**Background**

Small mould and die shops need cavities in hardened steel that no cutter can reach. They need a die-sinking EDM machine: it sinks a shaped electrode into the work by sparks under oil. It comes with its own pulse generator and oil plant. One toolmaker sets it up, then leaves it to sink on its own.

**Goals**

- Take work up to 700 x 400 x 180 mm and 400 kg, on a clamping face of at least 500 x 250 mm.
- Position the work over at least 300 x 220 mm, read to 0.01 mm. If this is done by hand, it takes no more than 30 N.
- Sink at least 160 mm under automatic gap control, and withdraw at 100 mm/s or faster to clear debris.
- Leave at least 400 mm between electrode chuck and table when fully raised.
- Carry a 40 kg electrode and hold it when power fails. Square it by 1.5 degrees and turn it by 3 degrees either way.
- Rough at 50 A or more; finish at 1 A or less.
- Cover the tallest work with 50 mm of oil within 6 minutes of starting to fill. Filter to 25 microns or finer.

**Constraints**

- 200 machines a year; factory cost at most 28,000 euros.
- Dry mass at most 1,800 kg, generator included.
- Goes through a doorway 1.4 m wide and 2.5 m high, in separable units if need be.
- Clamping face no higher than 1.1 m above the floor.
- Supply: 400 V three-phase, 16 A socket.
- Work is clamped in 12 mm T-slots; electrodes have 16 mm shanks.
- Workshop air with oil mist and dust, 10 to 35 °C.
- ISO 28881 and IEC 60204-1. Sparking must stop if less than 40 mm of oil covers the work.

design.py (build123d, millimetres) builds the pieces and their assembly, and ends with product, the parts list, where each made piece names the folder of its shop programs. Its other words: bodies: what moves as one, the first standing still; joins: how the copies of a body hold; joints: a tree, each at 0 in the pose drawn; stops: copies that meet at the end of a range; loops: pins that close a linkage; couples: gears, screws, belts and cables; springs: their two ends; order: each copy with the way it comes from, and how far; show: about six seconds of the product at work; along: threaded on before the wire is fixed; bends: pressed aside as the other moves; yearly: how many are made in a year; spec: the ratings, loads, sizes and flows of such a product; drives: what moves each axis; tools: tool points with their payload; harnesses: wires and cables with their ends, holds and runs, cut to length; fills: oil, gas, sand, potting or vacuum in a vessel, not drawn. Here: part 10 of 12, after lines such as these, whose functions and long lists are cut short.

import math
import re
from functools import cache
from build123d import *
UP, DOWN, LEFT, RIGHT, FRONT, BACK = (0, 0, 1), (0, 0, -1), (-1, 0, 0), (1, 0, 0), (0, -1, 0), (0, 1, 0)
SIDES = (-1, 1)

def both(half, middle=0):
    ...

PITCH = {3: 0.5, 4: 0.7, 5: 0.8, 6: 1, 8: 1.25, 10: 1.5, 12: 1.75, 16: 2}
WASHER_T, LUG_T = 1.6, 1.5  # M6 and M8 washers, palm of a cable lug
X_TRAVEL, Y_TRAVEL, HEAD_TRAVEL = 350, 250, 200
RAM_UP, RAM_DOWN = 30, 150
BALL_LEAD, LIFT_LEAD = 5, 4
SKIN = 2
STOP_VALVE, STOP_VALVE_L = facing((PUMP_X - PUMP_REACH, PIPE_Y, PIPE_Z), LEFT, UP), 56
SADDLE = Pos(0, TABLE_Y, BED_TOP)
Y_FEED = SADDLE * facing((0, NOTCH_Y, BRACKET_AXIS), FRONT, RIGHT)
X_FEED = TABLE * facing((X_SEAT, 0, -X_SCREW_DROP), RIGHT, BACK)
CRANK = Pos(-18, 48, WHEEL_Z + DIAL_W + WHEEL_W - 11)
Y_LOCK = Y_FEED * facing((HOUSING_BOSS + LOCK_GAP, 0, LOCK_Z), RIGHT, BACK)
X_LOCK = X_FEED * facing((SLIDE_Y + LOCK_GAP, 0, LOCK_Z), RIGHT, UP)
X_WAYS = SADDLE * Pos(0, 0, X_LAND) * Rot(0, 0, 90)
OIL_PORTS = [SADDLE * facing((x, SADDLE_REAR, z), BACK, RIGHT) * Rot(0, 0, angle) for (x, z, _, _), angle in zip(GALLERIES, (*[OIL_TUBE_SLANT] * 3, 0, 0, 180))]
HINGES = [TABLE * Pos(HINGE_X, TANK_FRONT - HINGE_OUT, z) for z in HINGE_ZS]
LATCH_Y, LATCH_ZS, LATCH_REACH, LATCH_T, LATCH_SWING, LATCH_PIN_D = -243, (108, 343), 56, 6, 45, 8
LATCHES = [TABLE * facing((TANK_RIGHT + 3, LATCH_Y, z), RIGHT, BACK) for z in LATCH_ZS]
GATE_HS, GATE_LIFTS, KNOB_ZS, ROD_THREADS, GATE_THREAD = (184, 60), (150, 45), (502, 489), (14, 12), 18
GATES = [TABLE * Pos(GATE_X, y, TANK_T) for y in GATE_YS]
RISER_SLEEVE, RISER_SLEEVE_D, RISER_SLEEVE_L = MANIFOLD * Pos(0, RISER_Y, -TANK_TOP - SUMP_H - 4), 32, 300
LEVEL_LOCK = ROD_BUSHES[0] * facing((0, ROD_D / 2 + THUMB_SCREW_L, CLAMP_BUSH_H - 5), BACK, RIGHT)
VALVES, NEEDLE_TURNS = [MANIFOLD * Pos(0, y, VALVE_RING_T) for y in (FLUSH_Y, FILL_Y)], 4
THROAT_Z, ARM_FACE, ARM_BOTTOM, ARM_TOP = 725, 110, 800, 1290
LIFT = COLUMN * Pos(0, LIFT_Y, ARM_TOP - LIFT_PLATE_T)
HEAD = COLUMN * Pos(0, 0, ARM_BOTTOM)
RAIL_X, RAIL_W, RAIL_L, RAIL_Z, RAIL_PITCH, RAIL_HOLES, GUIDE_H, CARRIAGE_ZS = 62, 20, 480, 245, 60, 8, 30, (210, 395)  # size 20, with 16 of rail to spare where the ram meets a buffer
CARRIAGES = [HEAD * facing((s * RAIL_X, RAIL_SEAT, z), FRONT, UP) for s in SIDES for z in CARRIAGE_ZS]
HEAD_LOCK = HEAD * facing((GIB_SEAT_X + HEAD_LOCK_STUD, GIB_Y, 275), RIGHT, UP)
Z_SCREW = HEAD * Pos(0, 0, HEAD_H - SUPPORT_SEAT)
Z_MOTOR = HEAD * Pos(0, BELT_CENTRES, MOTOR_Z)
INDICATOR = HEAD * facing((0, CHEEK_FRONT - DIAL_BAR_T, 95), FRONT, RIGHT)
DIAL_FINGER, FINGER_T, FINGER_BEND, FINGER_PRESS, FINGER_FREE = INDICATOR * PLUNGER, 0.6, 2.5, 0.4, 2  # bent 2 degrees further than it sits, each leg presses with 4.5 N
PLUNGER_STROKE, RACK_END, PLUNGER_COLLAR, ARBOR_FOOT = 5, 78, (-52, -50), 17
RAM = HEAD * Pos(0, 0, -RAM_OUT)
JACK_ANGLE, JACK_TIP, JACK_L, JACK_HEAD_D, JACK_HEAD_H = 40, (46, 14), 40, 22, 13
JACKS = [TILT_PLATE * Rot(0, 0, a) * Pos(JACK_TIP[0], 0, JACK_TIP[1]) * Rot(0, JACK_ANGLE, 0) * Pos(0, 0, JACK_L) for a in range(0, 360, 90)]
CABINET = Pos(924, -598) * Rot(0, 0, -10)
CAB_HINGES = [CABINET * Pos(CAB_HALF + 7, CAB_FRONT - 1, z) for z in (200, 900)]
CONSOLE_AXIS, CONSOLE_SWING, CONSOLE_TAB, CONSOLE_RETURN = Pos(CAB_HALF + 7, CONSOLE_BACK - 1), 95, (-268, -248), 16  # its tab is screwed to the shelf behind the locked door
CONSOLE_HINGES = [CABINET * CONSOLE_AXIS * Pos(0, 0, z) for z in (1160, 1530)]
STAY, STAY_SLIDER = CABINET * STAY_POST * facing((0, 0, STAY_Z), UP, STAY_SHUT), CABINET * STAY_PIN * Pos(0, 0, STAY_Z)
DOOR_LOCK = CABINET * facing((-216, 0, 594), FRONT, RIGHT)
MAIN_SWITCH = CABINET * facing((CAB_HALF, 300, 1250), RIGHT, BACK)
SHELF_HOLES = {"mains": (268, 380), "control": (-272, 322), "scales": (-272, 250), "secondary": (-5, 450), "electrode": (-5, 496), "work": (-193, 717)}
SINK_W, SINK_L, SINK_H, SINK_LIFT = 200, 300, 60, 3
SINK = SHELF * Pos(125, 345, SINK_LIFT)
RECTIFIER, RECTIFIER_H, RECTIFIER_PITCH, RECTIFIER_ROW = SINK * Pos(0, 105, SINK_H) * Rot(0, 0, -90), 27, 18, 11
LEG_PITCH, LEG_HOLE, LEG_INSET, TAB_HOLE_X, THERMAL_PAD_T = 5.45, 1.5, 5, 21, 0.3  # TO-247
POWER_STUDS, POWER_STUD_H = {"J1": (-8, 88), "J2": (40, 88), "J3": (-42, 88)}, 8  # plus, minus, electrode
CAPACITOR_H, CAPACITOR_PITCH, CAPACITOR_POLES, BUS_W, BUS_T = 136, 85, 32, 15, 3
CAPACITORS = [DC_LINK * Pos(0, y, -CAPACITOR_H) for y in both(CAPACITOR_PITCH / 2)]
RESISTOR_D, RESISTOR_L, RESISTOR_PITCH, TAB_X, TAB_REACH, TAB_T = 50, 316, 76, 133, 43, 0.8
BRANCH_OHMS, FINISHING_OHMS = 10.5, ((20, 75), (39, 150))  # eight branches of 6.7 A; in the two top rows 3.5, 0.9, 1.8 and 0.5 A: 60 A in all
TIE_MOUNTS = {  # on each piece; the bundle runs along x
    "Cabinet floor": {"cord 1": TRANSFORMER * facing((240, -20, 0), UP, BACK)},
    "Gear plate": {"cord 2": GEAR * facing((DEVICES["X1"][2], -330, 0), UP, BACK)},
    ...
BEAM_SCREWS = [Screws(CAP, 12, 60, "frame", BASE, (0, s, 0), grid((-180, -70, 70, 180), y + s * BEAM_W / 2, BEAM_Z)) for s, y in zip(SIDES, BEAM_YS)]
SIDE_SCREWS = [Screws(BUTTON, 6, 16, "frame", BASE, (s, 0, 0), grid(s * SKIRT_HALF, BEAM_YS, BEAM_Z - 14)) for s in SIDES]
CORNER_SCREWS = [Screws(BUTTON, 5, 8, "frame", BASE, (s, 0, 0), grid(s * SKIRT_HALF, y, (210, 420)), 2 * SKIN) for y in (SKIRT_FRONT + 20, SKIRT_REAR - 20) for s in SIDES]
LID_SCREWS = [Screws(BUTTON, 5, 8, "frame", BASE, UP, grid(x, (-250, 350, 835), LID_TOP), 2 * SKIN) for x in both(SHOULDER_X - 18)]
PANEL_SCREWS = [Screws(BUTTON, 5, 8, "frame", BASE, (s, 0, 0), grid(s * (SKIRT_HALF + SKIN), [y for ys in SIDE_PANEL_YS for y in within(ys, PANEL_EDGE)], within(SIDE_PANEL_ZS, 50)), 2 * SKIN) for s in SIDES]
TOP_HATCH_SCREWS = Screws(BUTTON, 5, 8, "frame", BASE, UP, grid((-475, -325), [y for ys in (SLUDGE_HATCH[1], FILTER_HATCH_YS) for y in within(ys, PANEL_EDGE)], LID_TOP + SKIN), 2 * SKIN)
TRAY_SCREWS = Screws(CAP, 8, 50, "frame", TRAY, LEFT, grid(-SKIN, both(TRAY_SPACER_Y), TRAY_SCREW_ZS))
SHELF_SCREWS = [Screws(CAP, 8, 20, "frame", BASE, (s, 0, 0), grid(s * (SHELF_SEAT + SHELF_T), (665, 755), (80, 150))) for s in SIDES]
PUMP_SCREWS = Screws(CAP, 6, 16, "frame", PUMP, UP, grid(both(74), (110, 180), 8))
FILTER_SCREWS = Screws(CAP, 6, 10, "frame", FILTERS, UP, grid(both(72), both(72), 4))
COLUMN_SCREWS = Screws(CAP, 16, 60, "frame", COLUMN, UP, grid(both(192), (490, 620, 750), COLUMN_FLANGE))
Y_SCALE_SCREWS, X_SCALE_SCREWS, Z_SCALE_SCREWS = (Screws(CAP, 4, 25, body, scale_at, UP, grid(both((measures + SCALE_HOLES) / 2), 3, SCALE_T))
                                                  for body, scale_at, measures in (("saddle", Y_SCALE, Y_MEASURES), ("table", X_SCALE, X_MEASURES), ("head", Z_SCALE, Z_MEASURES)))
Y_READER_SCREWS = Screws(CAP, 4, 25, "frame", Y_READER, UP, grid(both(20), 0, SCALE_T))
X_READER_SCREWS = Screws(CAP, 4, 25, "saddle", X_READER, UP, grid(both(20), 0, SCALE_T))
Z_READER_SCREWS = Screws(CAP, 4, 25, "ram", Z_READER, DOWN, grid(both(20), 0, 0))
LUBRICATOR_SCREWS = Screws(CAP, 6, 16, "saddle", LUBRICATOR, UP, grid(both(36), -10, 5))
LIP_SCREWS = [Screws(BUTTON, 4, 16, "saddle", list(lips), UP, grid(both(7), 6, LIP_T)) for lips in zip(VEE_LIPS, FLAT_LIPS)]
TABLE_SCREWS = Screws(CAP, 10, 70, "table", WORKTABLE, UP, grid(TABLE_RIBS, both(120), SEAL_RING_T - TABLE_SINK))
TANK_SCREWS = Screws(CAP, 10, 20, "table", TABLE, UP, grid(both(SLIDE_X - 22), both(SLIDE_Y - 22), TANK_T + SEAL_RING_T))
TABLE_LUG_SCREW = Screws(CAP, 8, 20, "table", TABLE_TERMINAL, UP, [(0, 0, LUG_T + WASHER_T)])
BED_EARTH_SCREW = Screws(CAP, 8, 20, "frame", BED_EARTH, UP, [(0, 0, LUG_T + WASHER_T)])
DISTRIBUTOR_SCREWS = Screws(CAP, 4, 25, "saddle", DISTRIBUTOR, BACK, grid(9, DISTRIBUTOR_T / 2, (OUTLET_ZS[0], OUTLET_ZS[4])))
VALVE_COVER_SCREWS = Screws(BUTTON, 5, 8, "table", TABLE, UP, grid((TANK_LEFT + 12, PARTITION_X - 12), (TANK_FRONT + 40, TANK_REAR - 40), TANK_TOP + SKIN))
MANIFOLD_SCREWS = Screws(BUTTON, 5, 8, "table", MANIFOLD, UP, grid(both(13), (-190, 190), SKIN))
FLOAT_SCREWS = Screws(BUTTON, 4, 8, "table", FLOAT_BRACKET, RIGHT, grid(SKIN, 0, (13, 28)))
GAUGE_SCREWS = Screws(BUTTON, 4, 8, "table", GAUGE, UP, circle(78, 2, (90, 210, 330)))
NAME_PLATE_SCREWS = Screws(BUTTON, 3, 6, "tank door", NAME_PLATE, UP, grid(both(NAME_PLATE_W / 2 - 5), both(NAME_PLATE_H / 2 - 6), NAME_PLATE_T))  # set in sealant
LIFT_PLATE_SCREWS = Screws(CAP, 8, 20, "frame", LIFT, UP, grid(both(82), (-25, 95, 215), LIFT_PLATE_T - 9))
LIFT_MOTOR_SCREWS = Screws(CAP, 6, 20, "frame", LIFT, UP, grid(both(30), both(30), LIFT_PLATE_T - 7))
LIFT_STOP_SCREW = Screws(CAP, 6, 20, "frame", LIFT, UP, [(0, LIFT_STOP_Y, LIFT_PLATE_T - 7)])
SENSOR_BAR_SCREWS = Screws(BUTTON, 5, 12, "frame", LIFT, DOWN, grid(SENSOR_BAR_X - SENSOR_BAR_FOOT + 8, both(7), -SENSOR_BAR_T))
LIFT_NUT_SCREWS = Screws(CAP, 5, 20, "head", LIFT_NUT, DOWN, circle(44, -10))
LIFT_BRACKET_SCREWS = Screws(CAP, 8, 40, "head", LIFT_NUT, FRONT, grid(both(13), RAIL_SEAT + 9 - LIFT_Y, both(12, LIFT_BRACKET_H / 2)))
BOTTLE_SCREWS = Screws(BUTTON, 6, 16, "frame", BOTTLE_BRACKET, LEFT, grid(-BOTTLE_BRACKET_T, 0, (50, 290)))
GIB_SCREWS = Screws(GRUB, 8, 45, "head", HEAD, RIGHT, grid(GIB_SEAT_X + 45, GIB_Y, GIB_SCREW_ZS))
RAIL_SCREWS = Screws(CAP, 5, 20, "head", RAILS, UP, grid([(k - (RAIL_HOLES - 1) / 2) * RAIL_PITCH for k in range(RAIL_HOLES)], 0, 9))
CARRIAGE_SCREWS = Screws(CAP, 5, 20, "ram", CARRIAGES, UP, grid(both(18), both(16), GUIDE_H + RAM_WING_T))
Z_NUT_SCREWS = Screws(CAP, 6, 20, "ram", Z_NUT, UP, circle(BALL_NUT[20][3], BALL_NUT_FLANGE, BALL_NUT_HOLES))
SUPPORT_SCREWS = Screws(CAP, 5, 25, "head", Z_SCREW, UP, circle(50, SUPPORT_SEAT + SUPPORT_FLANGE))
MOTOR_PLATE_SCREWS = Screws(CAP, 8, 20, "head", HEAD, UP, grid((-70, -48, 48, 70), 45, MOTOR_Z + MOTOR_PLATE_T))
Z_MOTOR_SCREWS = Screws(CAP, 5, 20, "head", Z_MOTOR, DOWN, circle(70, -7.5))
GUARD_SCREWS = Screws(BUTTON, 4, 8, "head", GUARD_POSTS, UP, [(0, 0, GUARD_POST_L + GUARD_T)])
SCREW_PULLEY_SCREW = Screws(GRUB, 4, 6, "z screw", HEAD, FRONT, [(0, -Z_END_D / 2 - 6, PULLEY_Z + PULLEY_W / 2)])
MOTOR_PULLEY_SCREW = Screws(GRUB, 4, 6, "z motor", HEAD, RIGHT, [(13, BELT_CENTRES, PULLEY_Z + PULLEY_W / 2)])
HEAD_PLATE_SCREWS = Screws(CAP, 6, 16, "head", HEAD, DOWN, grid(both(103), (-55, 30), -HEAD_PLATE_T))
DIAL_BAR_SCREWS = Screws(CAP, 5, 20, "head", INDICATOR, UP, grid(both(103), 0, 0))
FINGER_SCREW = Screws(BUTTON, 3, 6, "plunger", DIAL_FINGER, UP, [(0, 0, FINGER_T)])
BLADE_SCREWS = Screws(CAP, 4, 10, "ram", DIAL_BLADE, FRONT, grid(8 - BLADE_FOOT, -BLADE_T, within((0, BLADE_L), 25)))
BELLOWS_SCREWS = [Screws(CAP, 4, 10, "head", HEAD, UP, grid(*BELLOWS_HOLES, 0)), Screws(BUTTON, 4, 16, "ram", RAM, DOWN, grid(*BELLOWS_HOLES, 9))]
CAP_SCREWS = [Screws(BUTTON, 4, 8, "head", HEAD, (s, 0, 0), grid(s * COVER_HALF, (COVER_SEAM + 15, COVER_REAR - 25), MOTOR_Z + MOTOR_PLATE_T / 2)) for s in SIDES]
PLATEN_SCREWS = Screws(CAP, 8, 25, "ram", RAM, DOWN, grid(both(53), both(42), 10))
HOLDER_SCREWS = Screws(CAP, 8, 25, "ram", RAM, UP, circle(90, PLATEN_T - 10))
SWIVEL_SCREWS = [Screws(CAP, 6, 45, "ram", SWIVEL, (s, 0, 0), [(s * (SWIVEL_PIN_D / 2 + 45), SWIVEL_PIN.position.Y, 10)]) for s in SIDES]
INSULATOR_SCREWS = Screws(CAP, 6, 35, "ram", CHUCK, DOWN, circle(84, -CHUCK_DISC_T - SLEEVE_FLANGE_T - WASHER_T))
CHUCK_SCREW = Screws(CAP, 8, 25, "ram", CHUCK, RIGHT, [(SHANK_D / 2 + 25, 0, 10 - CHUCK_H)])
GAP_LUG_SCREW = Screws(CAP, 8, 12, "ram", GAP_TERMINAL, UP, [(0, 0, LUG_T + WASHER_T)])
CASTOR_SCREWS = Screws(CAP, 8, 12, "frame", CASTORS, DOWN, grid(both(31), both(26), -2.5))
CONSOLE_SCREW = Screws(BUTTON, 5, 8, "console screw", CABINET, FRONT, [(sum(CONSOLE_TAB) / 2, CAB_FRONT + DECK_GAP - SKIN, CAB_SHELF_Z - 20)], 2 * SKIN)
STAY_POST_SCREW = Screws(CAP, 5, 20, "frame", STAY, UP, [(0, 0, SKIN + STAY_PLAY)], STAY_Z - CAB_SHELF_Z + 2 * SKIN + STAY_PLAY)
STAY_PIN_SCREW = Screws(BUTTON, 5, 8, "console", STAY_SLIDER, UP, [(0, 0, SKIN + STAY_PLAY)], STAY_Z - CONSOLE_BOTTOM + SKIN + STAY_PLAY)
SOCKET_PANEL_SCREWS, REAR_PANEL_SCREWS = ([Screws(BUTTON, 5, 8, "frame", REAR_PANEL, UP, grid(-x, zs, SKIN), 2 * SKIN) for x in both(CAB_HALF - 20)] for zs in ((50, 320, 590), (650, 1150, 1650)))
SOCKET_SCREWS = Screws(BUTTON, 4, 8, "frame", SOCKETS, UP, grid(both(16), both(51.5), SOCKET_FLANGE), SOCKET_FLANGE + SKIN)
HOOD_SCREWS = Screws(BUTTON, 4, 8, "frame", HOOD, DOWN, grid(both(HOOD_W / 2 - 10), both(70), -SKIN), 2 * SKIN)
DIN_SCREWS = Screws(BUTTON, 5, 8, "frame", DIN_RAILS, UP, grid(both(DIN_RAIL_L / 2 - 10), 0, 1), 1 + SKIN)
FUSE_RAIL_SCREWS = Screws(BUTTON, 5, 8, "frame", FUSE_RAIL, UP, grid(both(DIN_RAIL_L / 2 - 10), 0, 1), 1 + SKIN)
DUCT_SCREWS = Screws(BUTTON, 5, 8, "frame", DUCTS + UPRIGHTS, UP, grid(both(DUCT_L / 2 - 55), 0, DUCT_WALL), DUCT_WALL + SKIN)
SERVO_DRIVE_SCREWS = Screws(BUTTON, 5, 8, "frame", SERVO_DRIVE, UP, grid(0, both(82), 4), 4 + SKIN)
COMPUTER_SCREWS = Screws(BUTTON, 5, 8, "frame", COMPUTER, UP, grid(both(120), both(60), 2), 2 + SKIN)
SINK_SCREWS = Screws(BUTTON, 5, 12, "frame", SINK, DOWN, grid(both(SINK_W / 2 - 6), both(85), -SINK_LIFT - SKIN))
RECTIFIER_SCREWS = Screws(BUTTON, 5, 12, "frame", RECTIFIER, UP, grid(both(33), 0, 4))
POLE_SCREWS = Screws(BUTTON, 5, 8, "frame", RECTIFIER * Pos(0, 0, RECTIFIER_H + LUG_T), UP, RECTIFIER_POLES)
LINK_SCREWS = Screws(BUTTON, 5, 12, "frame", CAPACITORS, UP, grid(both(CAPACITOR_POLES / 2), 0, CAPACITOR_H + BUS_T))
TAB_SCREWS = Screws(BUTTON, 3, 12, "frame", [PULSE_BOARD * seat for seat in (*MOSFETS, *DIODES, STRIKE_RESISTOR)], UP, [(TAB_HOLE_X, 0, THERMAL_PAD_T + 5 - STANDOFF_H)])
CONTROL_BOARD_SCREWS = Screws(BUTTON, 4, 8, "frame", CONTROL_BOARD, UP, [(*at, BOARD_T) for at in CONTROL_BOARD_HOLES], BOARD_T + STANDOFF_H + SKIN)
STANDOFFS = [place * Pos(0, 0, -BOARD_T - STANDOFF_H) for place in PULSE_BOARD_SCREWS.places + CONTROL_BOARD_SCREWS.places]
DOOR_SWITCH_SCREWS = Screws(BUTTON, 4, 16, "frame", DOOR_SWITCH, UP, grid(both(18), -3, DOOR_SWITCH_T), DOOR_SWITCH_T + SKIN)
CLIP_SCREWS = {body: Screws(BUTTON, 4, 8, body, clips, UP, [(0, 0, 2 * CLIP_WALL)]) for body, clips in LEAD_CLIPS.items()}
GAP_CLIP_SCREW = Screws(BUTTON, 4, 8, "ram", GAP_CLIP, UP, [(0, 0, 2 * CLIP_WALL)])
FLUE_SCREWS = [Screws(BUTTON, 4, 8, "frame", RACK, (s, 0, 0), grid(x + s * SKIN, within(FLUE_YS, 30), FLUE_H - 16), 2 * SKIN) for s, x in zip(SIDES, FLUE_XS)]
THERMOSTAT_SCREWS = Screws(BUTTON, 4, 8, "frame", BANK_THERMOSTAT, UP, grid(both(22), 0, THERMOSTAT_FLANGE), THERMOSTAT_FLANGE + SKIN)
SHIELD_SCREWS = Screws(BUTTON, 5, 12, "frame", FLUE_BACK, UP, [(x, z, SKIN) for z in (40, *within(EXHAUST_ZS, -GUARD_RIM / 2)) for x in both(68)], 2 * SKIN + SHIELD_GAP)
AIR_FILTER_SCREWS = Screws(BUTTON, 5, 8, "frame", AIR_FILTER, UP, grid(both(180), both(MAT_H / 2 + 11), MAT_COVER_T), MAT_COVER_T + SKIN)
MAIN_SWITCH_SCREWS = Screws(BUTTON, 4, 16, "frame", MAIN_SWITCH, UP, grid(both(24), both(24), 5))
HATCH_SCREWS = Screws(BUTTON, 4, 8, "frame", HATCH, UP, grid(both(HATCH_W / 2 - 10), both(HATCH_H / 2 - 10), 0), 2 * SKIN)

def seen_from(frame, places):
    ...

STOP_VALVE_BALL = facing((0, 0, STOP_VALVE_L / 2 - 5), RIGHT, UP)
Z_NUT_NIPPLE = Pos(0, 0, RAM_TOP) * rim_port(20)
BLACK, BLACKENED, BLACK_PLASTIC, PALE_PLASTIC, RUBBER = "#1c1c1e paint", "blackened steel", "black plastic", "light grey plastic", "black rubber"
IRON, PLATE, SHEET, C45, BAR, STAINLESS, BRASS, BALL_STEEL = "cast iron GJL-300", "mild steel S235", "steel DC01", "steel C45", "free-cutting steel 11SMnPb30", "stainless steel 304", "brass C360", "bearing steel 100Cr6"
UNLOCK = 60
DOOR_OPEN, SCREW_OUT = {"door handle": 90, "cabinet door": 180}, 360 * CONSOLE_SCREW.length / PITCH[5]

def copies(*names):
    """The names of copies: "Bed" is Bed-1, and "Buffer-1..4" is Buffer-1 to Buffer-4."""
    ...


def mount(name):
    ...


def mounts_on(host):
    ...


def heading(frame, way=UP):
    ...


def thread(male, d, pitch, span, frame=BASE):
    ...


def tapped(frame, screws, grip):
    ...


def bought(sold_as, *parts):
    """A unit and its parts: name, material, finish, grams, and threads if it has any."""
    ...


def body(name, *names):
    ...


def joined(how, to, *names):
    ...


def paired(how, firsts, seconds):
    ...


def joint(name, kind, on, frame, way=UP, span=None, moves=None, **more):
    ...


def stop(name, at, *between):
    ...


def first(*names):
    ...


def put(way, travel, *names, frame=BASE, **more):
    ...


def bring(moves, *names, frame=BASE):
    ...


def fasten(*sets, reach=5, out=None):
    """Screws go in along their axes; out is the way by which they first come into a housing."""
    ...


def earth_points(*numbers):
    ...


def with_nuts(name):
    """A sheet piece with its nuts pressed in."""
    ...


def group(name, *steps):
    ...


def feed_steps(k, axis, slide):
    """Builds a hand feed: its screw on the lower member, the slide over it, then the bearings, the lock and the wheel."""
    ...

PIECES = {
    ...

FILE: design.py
    **bought("mini contactor 3-pole 9 A for rail only, coil 24 V DC", ("Motor contactor", "PA6-GF30 V0", PALE_PLASTIC, 130)),
    **bought("safety relay 24 V", ("Safety relay", "PA6-GF30 V0", "#e6c419 plastic", 193)),
    **bought("rail terminal block 5-way, 3L + N + PE, 4 mm2 32 A", ("Mains terminal block", "PA6", "grey plastic", 50)),
    **bought("rail earth terminal block 5-way, bridged and bonded to the rail, 6 mm2", ("Earth terminal block", "PA6", "#7fae2a plastic", 70)),
    **bought("rail terminal block 5-way, bridged, 4 mm2 32 A", ("Bridged terminal block", "PA6", "#2858a8 plastic", 50)),
    **bought("servo drive 0.4 kW, 230 V, 2.8 A, 40 x 168 x 170", ("Servo drive", "aluminium", "dark grey plastic", 1000)),
    **bought("extruded heat sink 200 x 60, 300 long, 0.25 K/W", ("Heat sink", "aluminium", "aluminium", 4700, *tapped(SINK, SINK_SCREWS, SKIN + SINK_LIFT), *tapped(SINK, RECTIFIER_SCREWS, 4), *tapped(SINK, TAB_SCREWS, 5 + THERMAL_PAD_T),
                                                                  *[thread(False, 4, PITCH[4], (0, -8), place) for place in seen_from(SINK, STANDOFFS[:6])])),
    **bought("MOSFET IRFP4668, 200 V 130 A, TO-247", ("MOSFET", "epoxy", BLACK_PLASTIC, 6)),
    **bought("fast diode STTH6004W, 400 V 60 A, TO-247", ("Blocking diode", "epoxy", BLACK_PLASTIC, 6)),
    **bought("thick-film power resistor 100 ohm 140 W, TO-247", ("Strike resistor", "epoxy", BLACK_PLASTIC, 6)),
    **bought("insulating thermal pad for TO-247, 0.3 thick", ("Thermal pad", "silicone", "grey rubber", 0.3)),
    **bought("solder-in power terminal M5, 10 x 10, 70 A", ("Power terminal", BRASS, "tin", 5.5, thread(False, 5, PITCH[5], (0, POWER_STUD_H)))),
    **bought("three-phase bridge rectifier 100 A 1200 V", ("Rectifier", "PBT-GF30 V0", BLACK_PLASTIC, 190, *tapped(RECTIFIER, POLE_SCREWS, LUG_T))),
    **bought("electrolytic capacitor 10000 uF 160 V, 76 x 130, M12 stud", ("Capacitor", "aluminium", "#1f3f8a plastic", 750, thread(True, 12, PITCH[12], (0, -16)), *tapped(CAPACITORS[0], LINK_SCREWS, BUS_T)[:2])),
    **{name: tube for name, ohms in (("Branch resistor", BRANCH_OHMS), *[(f"Finishing resistor {ohms}R", ohms) for column in FINISHING_OHMS for ohms in column])
       for tube in bought(f"wire-wound tube resistor {ohms} ohm 500 W, 50 x 316, M6 tie rod", (name, "porcelain", "#2f7048 paint", 850, *[thread(True, 6, PITCH[6], (z, z + math.copysign(10, z))) for z in both(RESISTOR_L / 2)])).values()},
    **bought("bimetal disc thermostat, flanged, opens at 90 C, 250 V 10 A, tabs 6.3", ("Bank thermostat", "porcelain", "white plastic", 18)),
    **bought("spacer sleeve 5.3 x 10 x 6", ("Shield spacer", STAINLESS, "stainless steel", 2.7)),
    **bought("wire guard panel in an edge frame, wires 1 at 3 pitch, 418 x 180", ("Outlet guard", "aluminium", "aluminium", 300)),
    **bought("shouldered insulating disc for a 76 capacitor with M12 stud", ("Capacitor insulator", "PBT-GF30 V0", BLACK_PLASTIC, 15)),
    **bought("insulating cap nut M12 with flange, nylon", ("Capacitor nut", "PA6", "white plastic", 6, thread(False, 12, PITCH[12], (0, 15)))),
    **bought("washable air filter mat, open-cell foam, ISO coarse 45 %, 436 x 280 x 12", ("Air filter mat", "foam", "dark grey felt", 40)),
    **bought("air filter mat with self-adhesive rim, open-cell foam, ISO coarse 45 %, 380 x 90 x 8", ("Vent filter mat", "foam", "dark grey felt", 8)),
    **bought("self-adhesive EPDM foam strip 15 x 7, 536 long", ("Panel seal", "foam", RUBBER, 8)),
    **bought("clip-on edge seal with EPDM foam bulb, for 2 mm sheet, 536 long", ("Door seal", "foam", RUBBER, 25)),
    **bought("industrial mains plug 3P + N + PE, 400 V 16 A", ("Mains plug", "PA6", "#c0281e plastic", 170)),
    **bought("fanless industrial computer 24 V 30 W", ("Computer", "aluminium", "aluminium", 1900)),
}

OIL_TUBES = copies("Y vee tube", "X vee tube", "Y screw tube", "Short oil tube-1..3")
CLINCHED = {"Skirt left": [LID_SCREWS[0], PANEL_SCREWS[0]], "Skirt right": [LID_SCREWS[1], PANEL_SCREWS[1]], "Lid left": [TOP_HATCH_SCREWS], "Skirt front": CORNER_SCREWS[:2], "Skirt rear": CORNER_SCREWS[2:],
            "Cabinet left": [SOCKET_PANEL_SCREWS[0], REAR_PANEL_SCREWS[0]], "Cabinet right": [SOCKET_PANEL_SCREWS[1], REAR_PANEL_SCREWS[1]], "Socket panel": [SOCKET_SCREWS, AIR_FILTER_SCREWS],
            "Console": [STAY_PIN_SCREW], "Flue": [*FLUE_SCREWS, THERMOSTAT_SCREWS], "Heat shield": [SHIELD_SCREWS], "Cabinet shelf": [COMPUTER_SCREWS, CONTROL_BOARD_SCREWS, DOOR_SWITCH_SCREWS, CONSOLE_SCREW, STAY_POST_SCREW],
            "Gear plate": [DIN_SCREWS, FUSE_RAIL_SCREWS, DUCT_SCREWS, SERVO_DRIVE_SCREWS], "Fan hood": [HOOD_SCREWS], "Hatch frame": [HATCH_SCREWS]}

BODIES = {
    **body("frame", "Bed"),
    **body("saddle", "Saddle", "Y vee liner-1..2", "Y flat liner", "Feed bearing outer ring-1..2", "Bearing shim-1", "Bearing housing-1", "Y lock pin", "Y scale", "Nut bracket-2", "X ball nut", "X reading head",
           "Lubricator", "Oil distributor", "Metering unit-1..6", "Tube union-1..2", "Oil feed tube", *OIL_TUBES, "Banjo eye-1..6", "Hollow screw-1..6", "Vee wiper-1..2", "Flat wiper-1..2", "Vee lip wiper-1..2", "Flat lip wiper-1..2", "Lead clip-4"),
    **body("y wheel", "Y screw", "Feed bearing inner ring-1..2", "Lock sleeve-1", "Lock nut M20-1", "Key 5x32-1", "Feed dial-1", "Handwheel-1"),
    **body("x wheel", "X screw", "Feed bearing inner ring-3..4", "Lock sleeve-2", "Lock nut M20-2", "Key 5x32-2", "Feed dial-2", "Handwheel-2"),
    **body("y handle", "Folding handle-1"), **body("x handle", "Folding handle-2"),
    **body("y lock", "Feed lock lever-1"), **body("x lock", "Feed lock lever-2"), **body("head lock", "Head lock lever"),
    **body("table", "X slide", "X vee liner-1..2", "X flat liner", "Feed bearing outer ring-3..4", "Bearing shim-2", "Bearing housing-2", "X lock pin", "X scale", "Vee wiper-3..4", "Flat wiper-3..4",
           "Tank floor", "Tank wall", "Tank partition", "Door frame", "Gauge panel", "Tank rim", "Weir box", "Gate guide-1..4", "Sump", "Drain spout", "Drain hose", "Drain hose clip", "Gutter", "Gutter end-1..2",
           "Hinge block-1..2", "Hinge pin-1..2", "Latch boss-1..2", "Latch stop pin-1..2", "Wave washer-1..2", "Shoulder screw-1..2", "Clamp bush", "Rod bush", "Rod O-ring-1..2", "Bush nut-1..2", "Valve cover", "Manifold", "Small plug-2", "Flush valve", "Fill valve",
           "Riser", "Riser sleeve", "Sump end-1..2", "Gutter pipe", "Inlet duct", "Inlet duct end", "Hose bend", "Hose bend ferrule", "Gauge case", "Gauge dial", "Gauge pointer", "Gauge glass", "Fill pipe", "Flush branch", "Hose grommet", "Tube union-3", "Gauge union",
           "Table pad-1..6", "Sealing ring-1..10", "Washer M8-1", "Table seal-1..6", "Hose sealing ring-2", "Valve sealing ring-1..2", "Valve foot seal-1..2", "Worktable", "Workpiece", "T-nut-1..2", "Clamp stud-1..2", "Work clamp-1..2", "Nut M10-3..4", "Magnetic base-1..2", "Flushing nozzle-1..2",
           "Cable elbow-3", "Elbow nut-1", "Lead elbow-4", "Elbow nut-4", "Lead clip-5", "Float bracket", "Level switch", "Nut M10-5"),
    **body("tank door", "Tank door", "Door stiffener", "Name plate", "Door gasket", "Hinge leaf-1..2", "Latch pin-1..2"),
    **body("lower latch", "Door latch-1"), **body("upper latch", "Door latch-2"),
    **body("level gate", "Level gate", "Level gate rod", "Gate stop pin-1", "Ball knob-1"), **body("level lock", "Thumb screw"),
    **body("drain gate", "Drain gate", "Drain gate rod", "Gate stop pin-2", "Ball knob-2"),
    **body("flush valve", "Flush knob"), **body("fill valve", "Fill lever"), **body("stop valve", "Stop valve handle"),
    **body("lift screw", "Lift screw", "Lift motor hub", "Key 5x32-3", "Thrust bearing balls", "Thrust bearing shaft washer", "Lock nut M15-1"),
    **body("head", "Head slide", "Gib", "Grease nipple-1..3", "Blanking plug-1..3", "Nut M8-1..5", "Lift bracket", "Lift nut", "Ram rail-1..2", "Screw support", "Belt", "Motor plate", "Servo motor", "Buffer-1..4", "Z scale", "Head plate", "Bellows",
           "Head cover", "Head cover top", "Motor cover", "Conduit gland", "Gland nut", "Dial bar", "Indicator case", "Indicator dial", "Indicator glass",
           "Bellows frame-1", "Motor plug-1..2", "Lead clip-2..3", "Guard post-1..2", "Belt guard"),
    **body("ram", "Ram", "Ram carriage-1..4", "Z ball nut", "Grease nipple-4..5", "Angled nipple", "Z reading head", "Platen", "Holder flange", "Swivel pin", "Washer M8-3", "Swivel plate", "Tilt plate", "Drive pin", "Spherical washer", "Pivot screw", "Tilt screw-1..4", "Insulator", "Insulating sleeve-1..4", "Washer M6-1..4", "Electrode chuck", "Electrode",
           "Bellows frame-2", "Dial blade", "Lead clip-1", "Gap cable clip"),
    **body("z screw", "Z screw", "Screw support inner ring", "Lock nut M15-2", "Key 4x16", "Screw pulley"),
    **body("z motor", "Servo motor shaft", "Motor pulley"),
    **body("plunger", "Indicator plunger", "Dial finger"), **body("pointer", "Indicator pointer"),
    **body("cabinet door", "Cabinet door", "Door hinge socket half-1..2", "Door lock", "Earth stud-6", "Toothed washer-6", "Nut M6-34", "Door seal-1..2", "Door magnet"),
    **body("console", "Console", "Console cheek left", "Console cheek right", "Door hinge socket half-3..4", "Stay bush", *STAY_PIN_SCREW.nuts, "Monitor", "Weld stud-1..4", "Nut M6-1..4", "Earth stud-5", "Toothed washer-5", "Nut M6-33",
           "Meter case-1..2", "Meter window-1..2", "Nut M3-1..4", "Keypad", "Buzzer", "Start button", "Start button cap", "Emergency stop", "Emergency stop head", "Ring nut-1..3", "Contact block-1..2", *mounts_on("Console"), *mounts_on("Monitor")),
    **body("console stay", "Console stay"), **body("console screw"),
    **body("door handle", "Door handle", "Door cam"),
    **body("main switch", "Switch knob"),
}

JOINS = [
    *joined("weld", "Tray", "Tray end-1..2", "Tray spout", "Tray spacer-1..2"),
    *joined("weld", "Reservoir", "Reservoir end", "Reservoir gauge end", "Baffle-1..2", "Suction stub"), *joined("weld", "Reservoir end", "Drain socket"),
    *joined("rests", "Bed", "Reservoir"), *joined("crimp", "Hose nut", "Hose ferrule"), *joined("crimp", "Hose bend", "Hose bend ferrule"),
    *joined("glue", "Delivery pipe", "Stop valve", "Filter header-1"), *joined("glue", "Pump", "Stop valve"),  # anaerobic sealant in the pipe threads
    *joined("glue", "Check valve", "Filter header-2", "Standpipe"), *joined("glue", "Manifold", "Riser", "Fill pipe"),
    *joined("clamp", "Suction hose", "Suction hose clip-1..2"), *joined("press", "Suction hose", "Suction stub", "Pump"),
    *joined("glue", "Saddle", "Y vee liner-1..2", "Y flat liner"), *joined("glue", "X slide", "X vee liner-1..2", "X flat liner"),
    *joined("glue", "Saddle", "Vee wiper-1..2", "Flat wiper-1..2"), *joined("glue", "X slide", "Vee wiper-3..4", "Flat wiper-3..4"),
    *[join for n, tube in enumerate(OIL_TUBES, 1) for join in joined("crimp", tube, f"Metering unit-{n}", f"Banjo eye-{n}")],
    *joined("crimp", "Oil feed tube", "Tube union-1..2"),
    *[join for sheet, sets in CLINCHED.items() for s in sets for join in joined("press", sheet, *s.nuts)],
    *joined("weld", "Tank floor", "Tank wall", "Tank partition", "Door frame", "Gauge panel", "Weir box", "Sump", "Sump end-1..2", "Gutter", "Gutter pipe", "Inlet duct", "Table pad-1..6"), *joined("weld", "Inlet duct", "Inlet duct end"),
    *joined("weld", "Tank wall", "Tank partition", "Door frame", "Gauge panel", "Tank rim", "Latch boss-1..2"),
    *joined("weld", "Tank partition", "Door frame", "Gauge panel", "Tank rim", "Weir box"),
    *joined("weld", "Weir box", "Gate guide-1..4"), *joined("weld", "Sump", "Sump end-1..2", "Drain spout", "Riser sleeve"), *joined("weld", "Gauge panel", "Hinge block-1..2"),
    *joined("weld", "Gutter", "Door frame", "Gutter end-1..2"),
    *joined("clamp", "Drain hose", "Drain hose clip"), *joined("press", "Drain hose", "Drain spout"),
    *joined("weld", "Tank door", "Door stiffener", "Hinge leaf-1..2", "Latch pin-1..2"), *joined("glue", "Tank door", "Door gasket"),
    *paired("press", "Hinge pin-1..2", "Hinge block-1..2"), *paired("press", "Latch stop pin-1..2", "Latch boss-1..2"),
    *joined("press", "Level gate rod", "Gate stop pin-1"), *joined("press", "Drain gate rod", "Gate stop pin-2"),
    *joined("crimp", "Gauge case", "Gauge dial", "Gauge glass"), *joined("press", "Gauge dial", "Gauge pointer"), *joined("crimp", "Indicator case", "Indicator dial", "Indicator glass"),
    *joined("weld", "Head cover", "Head cover top"), *joined("press", "Head slide", "Blanking plug-1..3"), *paired("glue", "Meter window-1..2", "Meter case-1..2"),
    *joined("magnet", "Worktable", "Magnetic base-1..2"),
    *joined("press", "Bed", "Column dowel-1..2"), *joined("press", "Holder flange", "Swivel pin"), *joined("press", "Swivel plate", "Drive pin"), *joined("press", "Lift screw", "Thrust bearing shaft washer"),
    *joined("clamp", "Extinguisher", "Bottle band"),
    *joined("weld", "Cabinet left", "Cabinet floor", "Cabinet shelf", "Cabinet roof", "Plate bearer-1..2", "Side pocket", "Hatch frame"),
    *joined("weld", "Cabinet right", "Cabinet floor", "Cabinet shelf", "Cabinet roof", "Plate bearer-1..2", "Door hinge pin half-1..4"),
    *joined("weld", "Cabinet door", "Door hinge socket half-1..2"), *joined("snap", "Cabinet door", "Door lock"), *joined("snap", "Side hatch", "Hatch pull"),
    *joined("clamp", "Cabinet door", "Door seal-1..2"), *joined("weld", "Console cheek right", "Door hinge socket half-3..4"),
    *[join for n, host in enumerate(("Cabinet floor", "Cabinet shelf", "Cabinet roof"), 1) for join in joined("glue", host, f"Panel seal-{n}")],
    *joined("glue", "Cabinet left", "Vent filter mat-1"), *joined("glue", "Cabinet right", "Vent filter mat-2"),
    *joined("weld", "Console", "Console cheek left", "Console cheek right", "Weld stud-1..4"), *joined("glue", "Console", "Keypad"),
    *joined("snap", "Start button", "Contact block-1"), *joined("snap", "Emergency stop", "Contact block-2"),
    *joined("snap", "DIN rail-1", "Main breaker", "Branch breaker-1..3", "Pump breaker", "Control supply"),
    *joined("snap", "DIN rail-2", "Generator contactor", "Motor contactor-1..3", "Safety relay"),
    *joined("snap", "DIN rail-3", "Mains terminal block", "Earth terminal block", "Bridged terminal block-1..3"), *joined("snap", "DIN rail-4", "Fuse holder", "Polarity contactor"),
    *paired("snap", "Duct lid-1..3", "Wiring duct-1..3"), *paired("snap", "Upright duct lid-1..2", "Upright duct-1..2"), *paired("snap", "Trunk plug-1..3", "Trunk socket-1..3"),
    *joined("weld", "Cabinet right", "Earth stud-1..4"), *joined("weld", "Console cheek right", "Earth stud-5"), *joined("weld", "Cabinet door", "Earth stud-6"), *joined("weld", "Rear panel", "Earth stud-7"),
    *joined("solder", "Pulse board", "MOSFET-1..10", "Blocking diode-1..3", "Strike resistor", "Power terminal-1..3"), *joined("snap", "Servo motor", "Motor plug-1..2"),
    *[join for host in TIE_MOUNTS for join in joined("glue", host, *mounts_on(host))],
]

JOINTS = [
    joint("y axis", "slide", "frame", SADDLE, BACK, (-Y_TRAVEL, 0), "saddle", lifts_off=True, after={"y lock": UNLOCK}),
    joint("y wheel", "hinge", "saddle", Y_FEED),
    joint("y handle", "hinge", "y wheel", Y_FEED * CRANK, LEFT, (0, 90), holds_by=copies("Folding handle-1", "Handwheel-1")),
    joint("y lock", "screw", "saddle", Y_LOCK, UP, (0, UNLOCK), pitch=PITCH[8]),
    joint("x axis", "slide", "saddle", X_WAYS, FRONT, both(X_TRAVEL / 2), "table", lifts_off=True, after={"x lock": UNLOCK}),
    joint("x wheel", "hinge", "table", X_FEED),
    joint("x handle", "hinge", "x wheel", X_FEED * CRANK, LEFT, (0, 90), holds_by=copies("Folding handle-2", "Handwheel-2")),
    joint("x lock", "screw", "table", X_LOCK, UP, (0, UNLOCK), pitch=PITCH[8]),
    joint("head lift", "slide", "frame", HEAD * Pos(0, ARM_FACE), UP, (0, HEAD_TRAVEL), "head", after={"head lock": UNLOCK}),
    joint("lift screw", "hinge", "frame", LIFT),
    joint("head lock", "screw", "head", HEAD_LOCK, UP, (0, UNLOCK), pitch=PITCH[8]),
    joint("z axis", "slide", "head", RAM, UP, (-RAM_DOWN, RAM_UP), "ram"),
    joint("z screw", "hinge", "head", Z_SCREW),
    joint("z motor", "hinge", "head", Z_MOTOR),
    joint("plunger", "slide", "head", DIAL_FINGER, UP, both(PLUNGER_STROKE / 2), holds_by=copies("Dial finger", "Dial blade")),
    joint("pointer", "hinge", "head", INDICATOR * Pos(0, 0, 32), DOWN),
    joint("lower latch", "hinge", "table", LATCHES[0], UP, (-LATCH_SWING, 0), holds_by=copies("Wave washer-1", "Door latch-1")),
    joint("upper latch", "hinge", "table", LATCHES[1], UP, (-LATCH_SWING, 0), holds_by=copies("Wave washer-2", "Door latch-2")),
    joint("tank door", "hinge", "table", HINGES[0], DOWN, (0, 180), after={"lower latch": -LATCH_SWING, "upper latch": -LATCH_SWING}, holds_by=copies("Door latch-1", "Latch pin-1")),
    joint("level gate", "slide", "table", GATES[0], UP, (0, GATE_LIFTS[0]), after={"level lock": UNLOCK}, holds_by=copies("Thumb screw", "Level gate rod")),
    joint("level lock", "screw", "table", LEVEL_LOCK, UP, (0, UNLOCK), pitch=PITCH[5]),
    joint("drain gate", "slide", "table", GATES[1], UP, (0, GATE_LIFTS[1]), holds_by=copies("Rod O-ring-2", "Drain gate rod")),
    joint("flush valve", "screw", "table", VALVES[0], UP, (0, 360 * NEEDLE_TURNS), pitch=1),
    joint("fill valve", "hinge", "table", VALVES[1], DOWN, (0, 90), holds_by=copies("Fill lever", "Fill valve")),
    joint("stop valve", "hinge", "frame", STOP_VALVE * STOP_VALVE_BALL, DOWN, (0, 90), holds_by=copies("Stop valve handle", "Stop valve")),
    joint("cabinet door", "hinge", "frame", CAB_HINGES[0], UP, (0, 186), lifts_off=True, after={"door handle": 90}, holds_by=copies("Door cam", "Cabinet left")),
    joint("door handle", "hinge", "cabinet door", DOOR_LOCK, UP, (0, 90), holds_by=copies("Door handle", "Door lock")),
    joint("console screw", "screw", "frame", CONSOLE_SCREW.places[0], UP, (0, SCREW_OUT), pitch=PITCH[5], comes_out=True, after=DOOR_OPEN),
    joint("console", "hinge", "frame", CONSOLE_HINGES[0], UP, (0, CONSOLE_SWING), after={**DOOR_OPEN, "console screw": SCREW_OUT}, holds_by=copies(*CONSOLE_SCREW.copies, "Console")),
    joint("console stay", "hinge", "frame", STAY),
    joint("main switch", "hinge", "frame", MAIN_SWITCH, UP, (0, 90), holds_by=copies("Switch knob", "Switch plate")),
]

STOPS = [
    *[stop("y axis", at, "Saddle", "Nut bracket-1") for at in (-Y_TRAVEL, 0)],
    *[stop("x axis", at, "X slide", "Nut bracket-2") for at in both(X_TRAVEL / 2)],
    stop("head lift", 0, "Lift bracket", "Column"), stop("head lift", HEAD_TRAVEL, "Lift bracket", "Lift stop"),
    stop("z axis", -RAM_DOWN, "Ram", "Buffer-1"), stop("z axis", RAM_UP, "Ram", "Buffer-3"),
    stop("level gate", 0, "Level gate", "Tank floor"), stop("level gate", GATE_LIFTS[0], "Gate stop pin-1", "Clamp bush"),
    stop("drain gate", 0, "Drain gate", "Tank floor"), stop("drain gate", GATE_LIFTS[1], "Gate stop pin-2", "Rod bush"),
    stop("console", CONSOLE_SWING, "Console stay", "Stay bush"),
    *[stop(name, at, f"Door latch-{n}", f"Latch stop pin-{n}") for n, name in ((1, "lower latch"), (2, "upper latch")) for at in (-LATCH_SWING, 0)],
]

COUPLES = [
    {"follows": "y wheel", "drive": "y axis", "ratio": -360 / BALL_LEAD, "between": copies("Y screw", "Y ball nut"), "unit": True},
    {"follows": "x wheel", "drive": "x axis", "ratio": 360 / BALL_LEAD, "between": copies("X screw", "X ball nut"), "unit": True},
    {"follows": "lift screw", "drive": "head lift", "ratio": -360 / LIFT_LEAD, "between": copies("Lift screw", "Lift nut"), "unit": True},
    {"follows": "z screw", "drive": "z axis", "ratio": -360 / BALL_LEAD, "between": copies("Z screw", "Z ball nut"), "unit": True},
    {"follows": "z motor", "drive": "z screw", "between": copies("Motor pulley", "Screw pulley"), "belt": "Belt-1"},
    {"follows": "pointer", "drive": "plunger", "ratio": 360, "between": copies("Indicator pointer", "Indicator plunger"), "unit": True},
]

UNDER_CARRIAGES = [copy for copy, place in zip(RAIL_SCREWS.copies, RAIL_SCREWS.places) if any((place.position - carriage.position).length < 44 for carriage in CARRIAGES)]
FROM_REAR = heading(CABINET, (0, 700, 0))

ORDER = [
    first("Bed"), put(DOWN, 100, "Levelling foot-1..5"), put(UP, 50, "Nut M16-1..5"),
    put(FRONT, 100, "Lifting beam-1"), put(BACK, 100, "Lifting beam-2"), *fasten(*BEAM_SCREWS),
    *feed_steps(0, "Y", "Saddle"), *[put((end, 0, 0), 20, f"Vee lip wiper-{n}", f"Flat lip wiper-{n}") for n, end in enumerate(SIDES, 1)], *fasten(*LIP_SCREWS), *feed_steps(1, "X", "X slide"),
    put(RIGHT, 60, "Y scale", "Y reading head"), put(BACK, 60, "X scale", "X reading head"), put(RIGHT, 60, "Lubricator"),
    *fasten(Y_SCALE_SCREWS, Y_READER_SCREWS, X_SCALE_SCREWS, X_READER_SCREWS, LUBRICATOR_SCREWS),

    group("oil lines", first("Oil distributor"), put(LEFT, 10, "Metering unit-1..5"), put(RIGHT, 10, "Metering unit-6"), put(UP, 10, "Tube union-2"), put(UP, 10, "Oil feed tube"), put(LEFT, 10, *OIL_TUBES[:5]), put(RIGHT, 10, OIL_TUBES[5]),
          *[put(LEFT, 10, f"Banjo eye-{n}", frame=port) for n, port in enumerate(OIL_PORTS, 1)]),
    put(BACK, 60, "Tube union-1"), put(BACK, 60, "@oil lines"), *fasten(DISTRIBUTOR_SCREWS), put(BACK, 30, "Hollow screw-1..6"),
    put(BACK, 20, "Washer M8-2"), *fasten(BED_EARTH_SCREW), put(UP, 15, "Lead clip-4"), *fasten(CLIP_SCREWS["saddle"]),

    group("reservoir", first("Reservoir"), put(LEFT, 400, "Baffle-1"), put(RIGHT, 400, "Baffle-2"), put(LEFT, 20, "Reservoir end"), put(RIGHT, 20, "Reservoir gauge end"), bring([(0, -100, 0), (0, 0, 400)], "Suction stub"),
          put(LEFT, 30, "Drain socket"), put(RIGHT, 30, "Level gauge"), put(LEFT, 20, "Small plug-1"), put(LEFT, 20, "Nut M10-1..2"), put(BACK, 30, "Suction hose"), put(BACK, 70, "Suction hose clip-1..2")),
    put(RIGHT, 1100, "@reservoir"), put(LEFT, 100, "Filter shelf"), put(RIGHT, 100, "Pump shelf"), *fasten(*SHELF_SCREWS),
    group("pump", first("Pump"), put(LEFT, 20, "Stop valve", "Stop valve handle")), put(BACK, 350, "@pump"), *fasten(PUMP_SCREWS, reach=200), put(LEFT, 700, "Delivery pipe"),
    put(LEFT, 300, "Filter header-1..2"), put(BACK, 250, "Filter canister-1..2"), *fasten(FILTER_SCREWS, reach=340),
    put(FRONT, 61, "Banjo bolt-1..4"), put(UP, 20, "Header plug-1"), put(RIGHT, 20, "Header plug-2"), put(UP, 20, "Check valve"),
    *map(with_nuts, ("Skirt left", "Skirt right", "Skirt front", "Lid left")), put(LEFT, 150, "@Skirt left"), put(RIGHT, 150, "@Skirt right"), *fasten(*SIDE_SCREWS), put(FRONT, 150, "@Skirt front"),
    bring([(0, 0, 5), (-400, 0, 0)], "@Lid left"), put(RIGHT, 400, "Lid right"), *fasten(*LID_SCREWS), put(UP, 50, "Eye bush-1..4"), put(UP, 70, "Eye bolt-1..4"),
    put(UP, 20, "Lead elbow-2..3"), bring([(0, 0, -15), (0, 900, 0)], "Elbow nut-2..3"), bring([(0, 0, -15), (0, 900, 0)], *mounts_on("Lid right")),
    group("skirt rear", *with_nuts("Skirt rear")["steps"], put(BACK, 20, "Conduit gland-2", "Trunk gland-1..2"), put(FRONT, 40, "Gland nut-2", "Trunk gland nut-1..2")), put(BACK, 100, "@skirt rear"), *fasten(*CORNER_SCREWS),
    put(UP, 200, "Standpipe"), put(UP, 20, "Hose sealing ring-1"), put(UP, 30, "Hose nut", "Hose ferrule"),
    group("tray", first("Tray"), put(FRONT, 20, "Tray end-1"), put(BACK, 20, "Tray end-2"), put(DOWN, 20, "Tray spout"), put(RIGHT, 20, "Tray spacer-1..2")),
    bring([(0, 0, 65), (-400, 0, 0)], "@tray"), *fasten(TRAY_SCREWS, reach=200),
    bring([(0, 0, 100), (0, 400, 0)], "Filter hatch"), bring([(0, 0, 20), (-500, 0, 0)], "Sludge hatch"),
    put(LEFT, 20, "Foot panel-1", "Service panel-1"), put(RIGHT, 20, "Foot panel-2", "Service panel-2"), *fasten(TOP_HATCH_SCREWS, *PANEL_SCREWS),

    group("tank", first("Tank floor"), put(UP, 20, "Inlet duct"), put(UP, 30, "Inlet duct end"), put(UP, 20, "Tank wall"), put(UP, 400, "Tank partition"), put(UP, 400, "Weir box"), put(UP, 400, "Gate guide-1..4"),
          put(FRONT, 40, "Door frame"), put(FRONT, 60, "Gauge panel"), put(UP, 20, "Tank rim"), put(DOWN, 20, "Sump"), put(DOWN, 40, "Sump end-1..2"),
          put(DOWN, 20, "Drain spout", "Gutter pipe"), put(DOWN, RISER_SLEEVE_L, "Riser sleeve"), put(DOWN, 20, "Table pad-1..6"),
          put(FRONT, 20, "Gutter"), put(FRONT, 70, "Gutter end-1..2"), put(FRONT, 20, "Hinge block-1..2"), put(RIGHT, 30, "Latch boss-1..2"),
          put(UP, 30, "Hinge pin-1..2"), put(RIGHT, 15, "Latch stop pin-1..2"), bring([(60, 0, 0), (0, 0, 100)], "Hose grommet"),
          put(BACK, 20, "Cable elbow-3", "Lead elbow-4"), put(FRONT, 60, "Elbow nut-1"),
          *[bring([(0, -40, 0), (-20, 0, 0), (0, 0, 100)], copy) for copy in ("Elbow nut-4", "Lead clip-5", *CLIP_SCREWS["table"].copies)]),
    put(UP, 150, "@tank"), bring([(0, 0, 30), (-30, 0, 0), (0, 0, 400)], "Sealing ring-9..10"), bring([(0, 0, 30), (30, 0, 0), (0, 0, 400)], "Sealing ring-7..8"),
    *[bring([(0, 0, 50), (-30 * s, 0, 0), (0, 0, 400)], *pair) for s, pair in zip(SIDES, (TANK_SCREWS.copies[:2], TANK_SCREWS.copies[2:]))],
    put(UP, 420, "Table seal-1..6"), group("worktable", first("Worktable"), put(BACK, 10, "Washer M8-1"), *fasten(TABLE_LUG_SCREW)),
    put(UP, 420, "@worktable"), put(UP, 420, "Sealing ring-1..6"), *fasten(TABLE_SCREWS),
    group("float", first("Float bracket"), put(UP, 20, "Level switch"), put(DOWN, 20, "Nut M10-5")),
    bring([(0, 5, 0), (0, 0, 400)], "@float"), *fasten(FLOAT_SCREWS, out=(0, 0, 400)),
    put(UP, 400, "Level gate"), put(UP, 400, "Drain gate"), put(UP, 360, "Level gate rod", "Drain gate rod"), put(BACK, 22, "Gate stop pin-1..2"),
    group("valve cover", first("Valve cover"), put(UP, 20, "Clamp bush", "Rod bush"), put(DOWN, 20, "Bush nut-1..2"), put(DOWN, 20, "Rod O-ring-1..2"), put(DOWN, 20, "Manifold"), *fasten(MANIFOLD_SCREWS), put(FRONT, 20, "Small plug-2"),
          put(UP, 40, "Valve foot seal-1..2"), put(UP, 20, "Valve sealing ring-1..2"), put(UP, 40, "Flush valve", "Flush knob"), put(UP, 40, "Fill valve", "Fill lever"), put(DOWN, 30, "Riser", "Fill pipe", "Tube union-3"), put(RIGHT, 60, "Flush branch")),
    put(UP, 480, "@valve cover"), *fasten(VALVE_COVER_SCREWS), put(UP, 20, "Ball knob-1..2"), put(BACK, 20, "Thumb screw"),
    group("gauge", first("Gauge case", "Gauge dial", "Gauge pointer", "Gauge glass"), put(BACK, 20, "Gauge union")),
    put(FRONT, 80, "@gauge"), *fasten(GAUGE_SCREWS),  # its hose is drawn out through the panel and coupled in front of it
    put(DOWN, 20, "Hose sealing ring-2"), put(DOWN, 30, "Hose bend", "Hose bend ferrule"), group("drain hose", first("Drain hose"), put(UP, 30, "Drain hose clip")), put(DOWN, 35, "@drain hose"),
    put(RIGHT, 220, "T-nut-1"), put(LEFT, 220, "T-nut-2"), put(UP, 350, "Workpiece", "Clamp stud-1..2"), put(UP, 350, "Work clamp-1..2"), put(UP, 30, "Nut M10-3..4"),
    *[put(UP, 350, f"Magnetic base-{n}", f"Flushing nozzle-{n}") for n in (1, 2)],

    put(UP, 30, "Column dowel-1..2"), put(UP, 100, "Column"), *fasten(COLUMN_SCREWS),
    *[bring([(0, -15, 0), (0, 0, rise), (0, 200, 0)], f"Tie post-{n}") for n, rise in enumerate((70, 70, 70, -70), 1)],
    group("lift", first("Lift plate"), put(DOWN, 20, "Lift motor", "Lift motor hub"), put(DOWN, 100, "Lift stop"), *fasten(LIFT_MOTOR_SCREWS, LIFT_STOP_SCREW),
          group("lift screw", first("Lift screw", "Lift nut"), put(UP, 420, "Lift bracket"), *fasten(LIFT_NUT_SCREWS), put(BACK, 20, "Key 5x32-3")),
          put(DOWN, 130, "@lift screw"), put(UP, 30, "Thrust bearing housing washer", "Thrust bearing balls", "Thrust bearing shaft washer"), put(UP, 20, "Lock nut M15-1"),
          group("limit sensors", first("Sensor bar"), put(LEFT, 30, "Lift limit sensor-1..2"), put(RIGHT, 20, "Thin nut M8-1", "Thin nut M8-3"), put(LEFT, 20, "Thin nut M8-2", "Thin nut M8-4")),
          put(LEFT, 60, "@limit sensors"), *fasten(SENSOR_BAR_SCREWS)),
    put(UP, 480, "@lift"), *fasten(LIFT_PLATE_SCREWS),
    put(UP, 520, "Head slide"), put(UP, 520, "Gib"), put(LEFT, 20, "Grease nipple-1"), put(RIGHT, 20, "Grease nipple-2..3"), *fasten(GIB_SCREWS, LIFT_BRACKET_SCREWS), put(RIGHT, 50, "Nut M8-1..5", "Head lock lever"),
    put(FRONT, 150, "Ram rail-1", "Ram carriage-1..2"), put(FRONT, 150, "Ram rail-2", "Ram carriage-3..4"),
    put(FRONT, 130, *[copy for copy in RAIL_SCREWS.copies if copy not in UNDER_CARRIAGES]),
    put(FRONT, 130, *UNDER_CARRIAGES, aside={copy: [0, 0, -RAIL_PITCH] for copy in copies("Ram carriage-1..4")}), put(DOWN, 15, "Buffer-3..4"),
    group("ram", first("Ram"), put(UP, 260, "Z screw", "Z ball nut"), *fasten(Z_NUT_SCREWS), put(RIGHT, 20, "Grease nipple-4..5"), put(UP, 20, "Angled nipple", frame=Z_NUT_NIPPLE)),
    bring([(0, 0, -90), (0, -180, 0)], "@ram"), *fasten(CARRIAGE_SCREWS, reach=100),
    put(FRONT, 80, "Z scale", "Z reading head"), *fasten(Z_SCALE_SCREWS), *fasten(Z_READER_SCREWS, reach=25),
    put(UP, 100, "Screw support", "Screw support inner ring"), *fasten(SUPPORT_SCREWS), put(UP, 60, "Lock nut M15-2"), put(BACK, 15, "Key 4x16"),
    group("servo", first("Motor plate"), put(DOWN, 40, "Servo motor", "Servo motor shaft"), *fasten(Z_MOTOR_SCREWS)), put(UP, 160, "@servo"), *fasten(MOTOR_PLATE_SCREWS),
    put(UP, 40, "Screw pulley", "Motor pulley"), put(FRONT, 40, *SCREW_PULLEY_SCREW.copies), put(RIGHT, 20, *MOTOR_PULLEY_SCREW.copies), put(UP, 40, "Belt", in_place="wound"),
    put(UP, 40, "Guard post-1..2"), put(UP, 70, "Belt guard"), *fasten(GUARD_SCREWS),
    put(FRONT, 220, "Head plate"), *fasten(HEAD_PLATE_SCREWS), put(UP, 15, "Buffer-1..2"), put(DOWN, 100, "Bellows", "Bellows frame-1..2"), *fasten(BELLOWS_SCREWS[0], reach=15, out=(0, -200, 0)),
    put(FRONT, 60, "Lead clip-1..3"), *fasten(CLIP_SCREWS["ram"], CLIP_SCREWS["head"], reach=50), put(RIGHT, 80, "Motor plug-1..2"),
    put(FRONT, 60, "Dial blade"), *fasten(BLADE_SCREWS, reach=50),
    put(FRONT, 20, "Dial bar"), *fasten(DIAL_BAR_SCREWS), put(FRONT, 50, "Indicator case", "Indicator plunger", "Indicator dial", "Indicator pointer", "Indicator glass"), put(FRONT, 70, "Dial finger"), *fasten(FINGER_SCREW),
    group("motor cover", first("Motor cover"), put(BACK, 20, "Conduit gland"), put(FRONT, 20, "Gland nut")), put(UP, 220, "@motor cover"), *fasten(*CAP_SCREWS),
    group("platen", first("Platen"), put(DOWN, 20, "Holder flange"), *fasten(HOLDER_SCREWS), put(DOWN, 40, "Swivel pin", "Gap cable clip"), *fasten(GAP_CLIP_SCREW)),
    put(DOWN, 40, "@platen"), *fasten(PLATEN_SCREWS, BELLOWS_SCREWS[1], reach=70),
    group("swivel", first("Swivel plate"), put(DOWN, 25, "Drive pin"), *[put(UP, JACK_L + 5, f"Tilt screw-{k + 1}", frame=jack) for k, jack in enumerate(JACKS)]), put(DOWN, 50, "@swivel"), *fasten(*SWIVEL_SCREWS),
    put(DOWN, 30, "Tilt plate"), put(DOWN, 20, "Spherical washer"), put(DOWN, 60, "Pivot screw"),
    group("chuck", first("Electrode chuck"), put(DOWN, 50, "Washer M8-3"), *fasten(GAP_LUG_SCREW, reach=50)),
    put(DOWN, 20, "Insulator"), put(DOWN, 20, "@chuck"), put(DOWN, 60, "Insulating sleeve-1..4"), put(DOWN, 60, "Washer M6-1..4"), *fasten(INSULATOR_SCREWS, reach=50), put(DOWN, 40, "Electrode"), *fasten(CHUCK_SCREW),
    put(LEFT, 20, "Bottle bracket"), *fasten(BOTTLE_SCREWS), put(LEFT, 120, "Extinguisher", "Sprinkler valve"), put(LEFT, 20, "Bottle band", in_place="opened"),
    put(UP, 20, "Conduit elbow"), put(LEFT, 20, "Cable elbow-1"), put(RIGHT, 20, "Cable elbow-2"), put(FRONT, 20, "Lead elbow-1"),
    group("tank door", first("Tank door"), put(FRONT, 20, "Hinge leaf-1..2"), put(RIGHT, 20, "Latch pin-1..2"), put(BACK, 30, "Door stiffener"), put(BACK, 40, "Door gasket"),
          put(FRONT, 20, "Name plate"), *fasten(NAME_PLATE_SCREWS)),
    bring([(0, 0, 40), (0, -100, 0)], "@tank door"), put(RIGHT, 20, "Door latch-1..2"), put(RIGHT, 20, "Wave washer-1..2"), put(RIGHT, 25, "Shoulder screw-1..2"),

    group("cabinet", *with_nuts("Cabinet left")["steps"], put(RIGHT, 60, "Side pocket", frame=CABINET), with_nuts("Hatch frame"), put(RIGHT, 60, "@Hatch frame", frame=CABINET),
          with_nuts("Cabinet shelf"),
          group("right side", *with_nuts("Cabinet right")["steps"], *earth_points(1, 2, 3, 4)),
          put(RIGHT, 60, "Cabinet floor", "Cabinet roof", "Plate bearer-1..2", frame=CABINET),
          put(RIGHT, 60, "@Cabinet shelf", frame=CABINET), put(RIGHT, 60, "@right side", frame=CABINET), put(RIGHT, 20, "Door hinge pin half-1..4", frame=CABINET),
          *[bring([(0, 0, 30), (-x / 2, 0, 0), (0, 700, 0)], f"Shelf grommet-{n}", frame=CABINET) for n, (x, _) in enumerate(SHELF_HOLES.values(), 1)],
          bring([(0, 0, 30), FROM_REAR], "Standoff-7..12", *map(mount, ("desk 1", "desk 2", "desk 3", "signals 1", "signals 2")), *mounts_on("Cabinet floor")), bring([(0, 0, -45), FROM_REAR], mount("fans 1"), mount("fans 2")),
          *[bring([(-120 * s, 0, -120 * (name == "door 1")), (0, 700, 0)], mount(name), frame=CABINET) for s, side in zip(SIDES, ("Cabinet left", "Cabinet right")) for name in TIE_MOUNTS[side]],
          *[bring([(-120 * s, 0, 0), (0, 700, 0)], f"Vent filter mat-{n}", frame=CABINET) for n, s in enumerate(SIDES, 1)],
          *[put(DOWN, 120, f"Castor fork-{n}", f"Castor wheel-{n}") for n in (1, 2, 3, 4)], *fasten(CASTOR_SCREWS),
          bring([(-60, 0, 0), (0, 700, 0)], "Main switch", frame=CABINET), put(UP, 40, "Switch plate", "Switch knob", frame=MAIN_SWITCH), *fasten(MAIN_SWITCH_SCREWS),
          put(BACK, 350, "Transformer", frame=CABINET), bring([(0, 0, 20), (50, 0, 0), (0, 540, 0)], "Computer", frame=CABINET), bring([(0, 0, 20), (0, -400, 0)], "Control board", frame=CABINET),
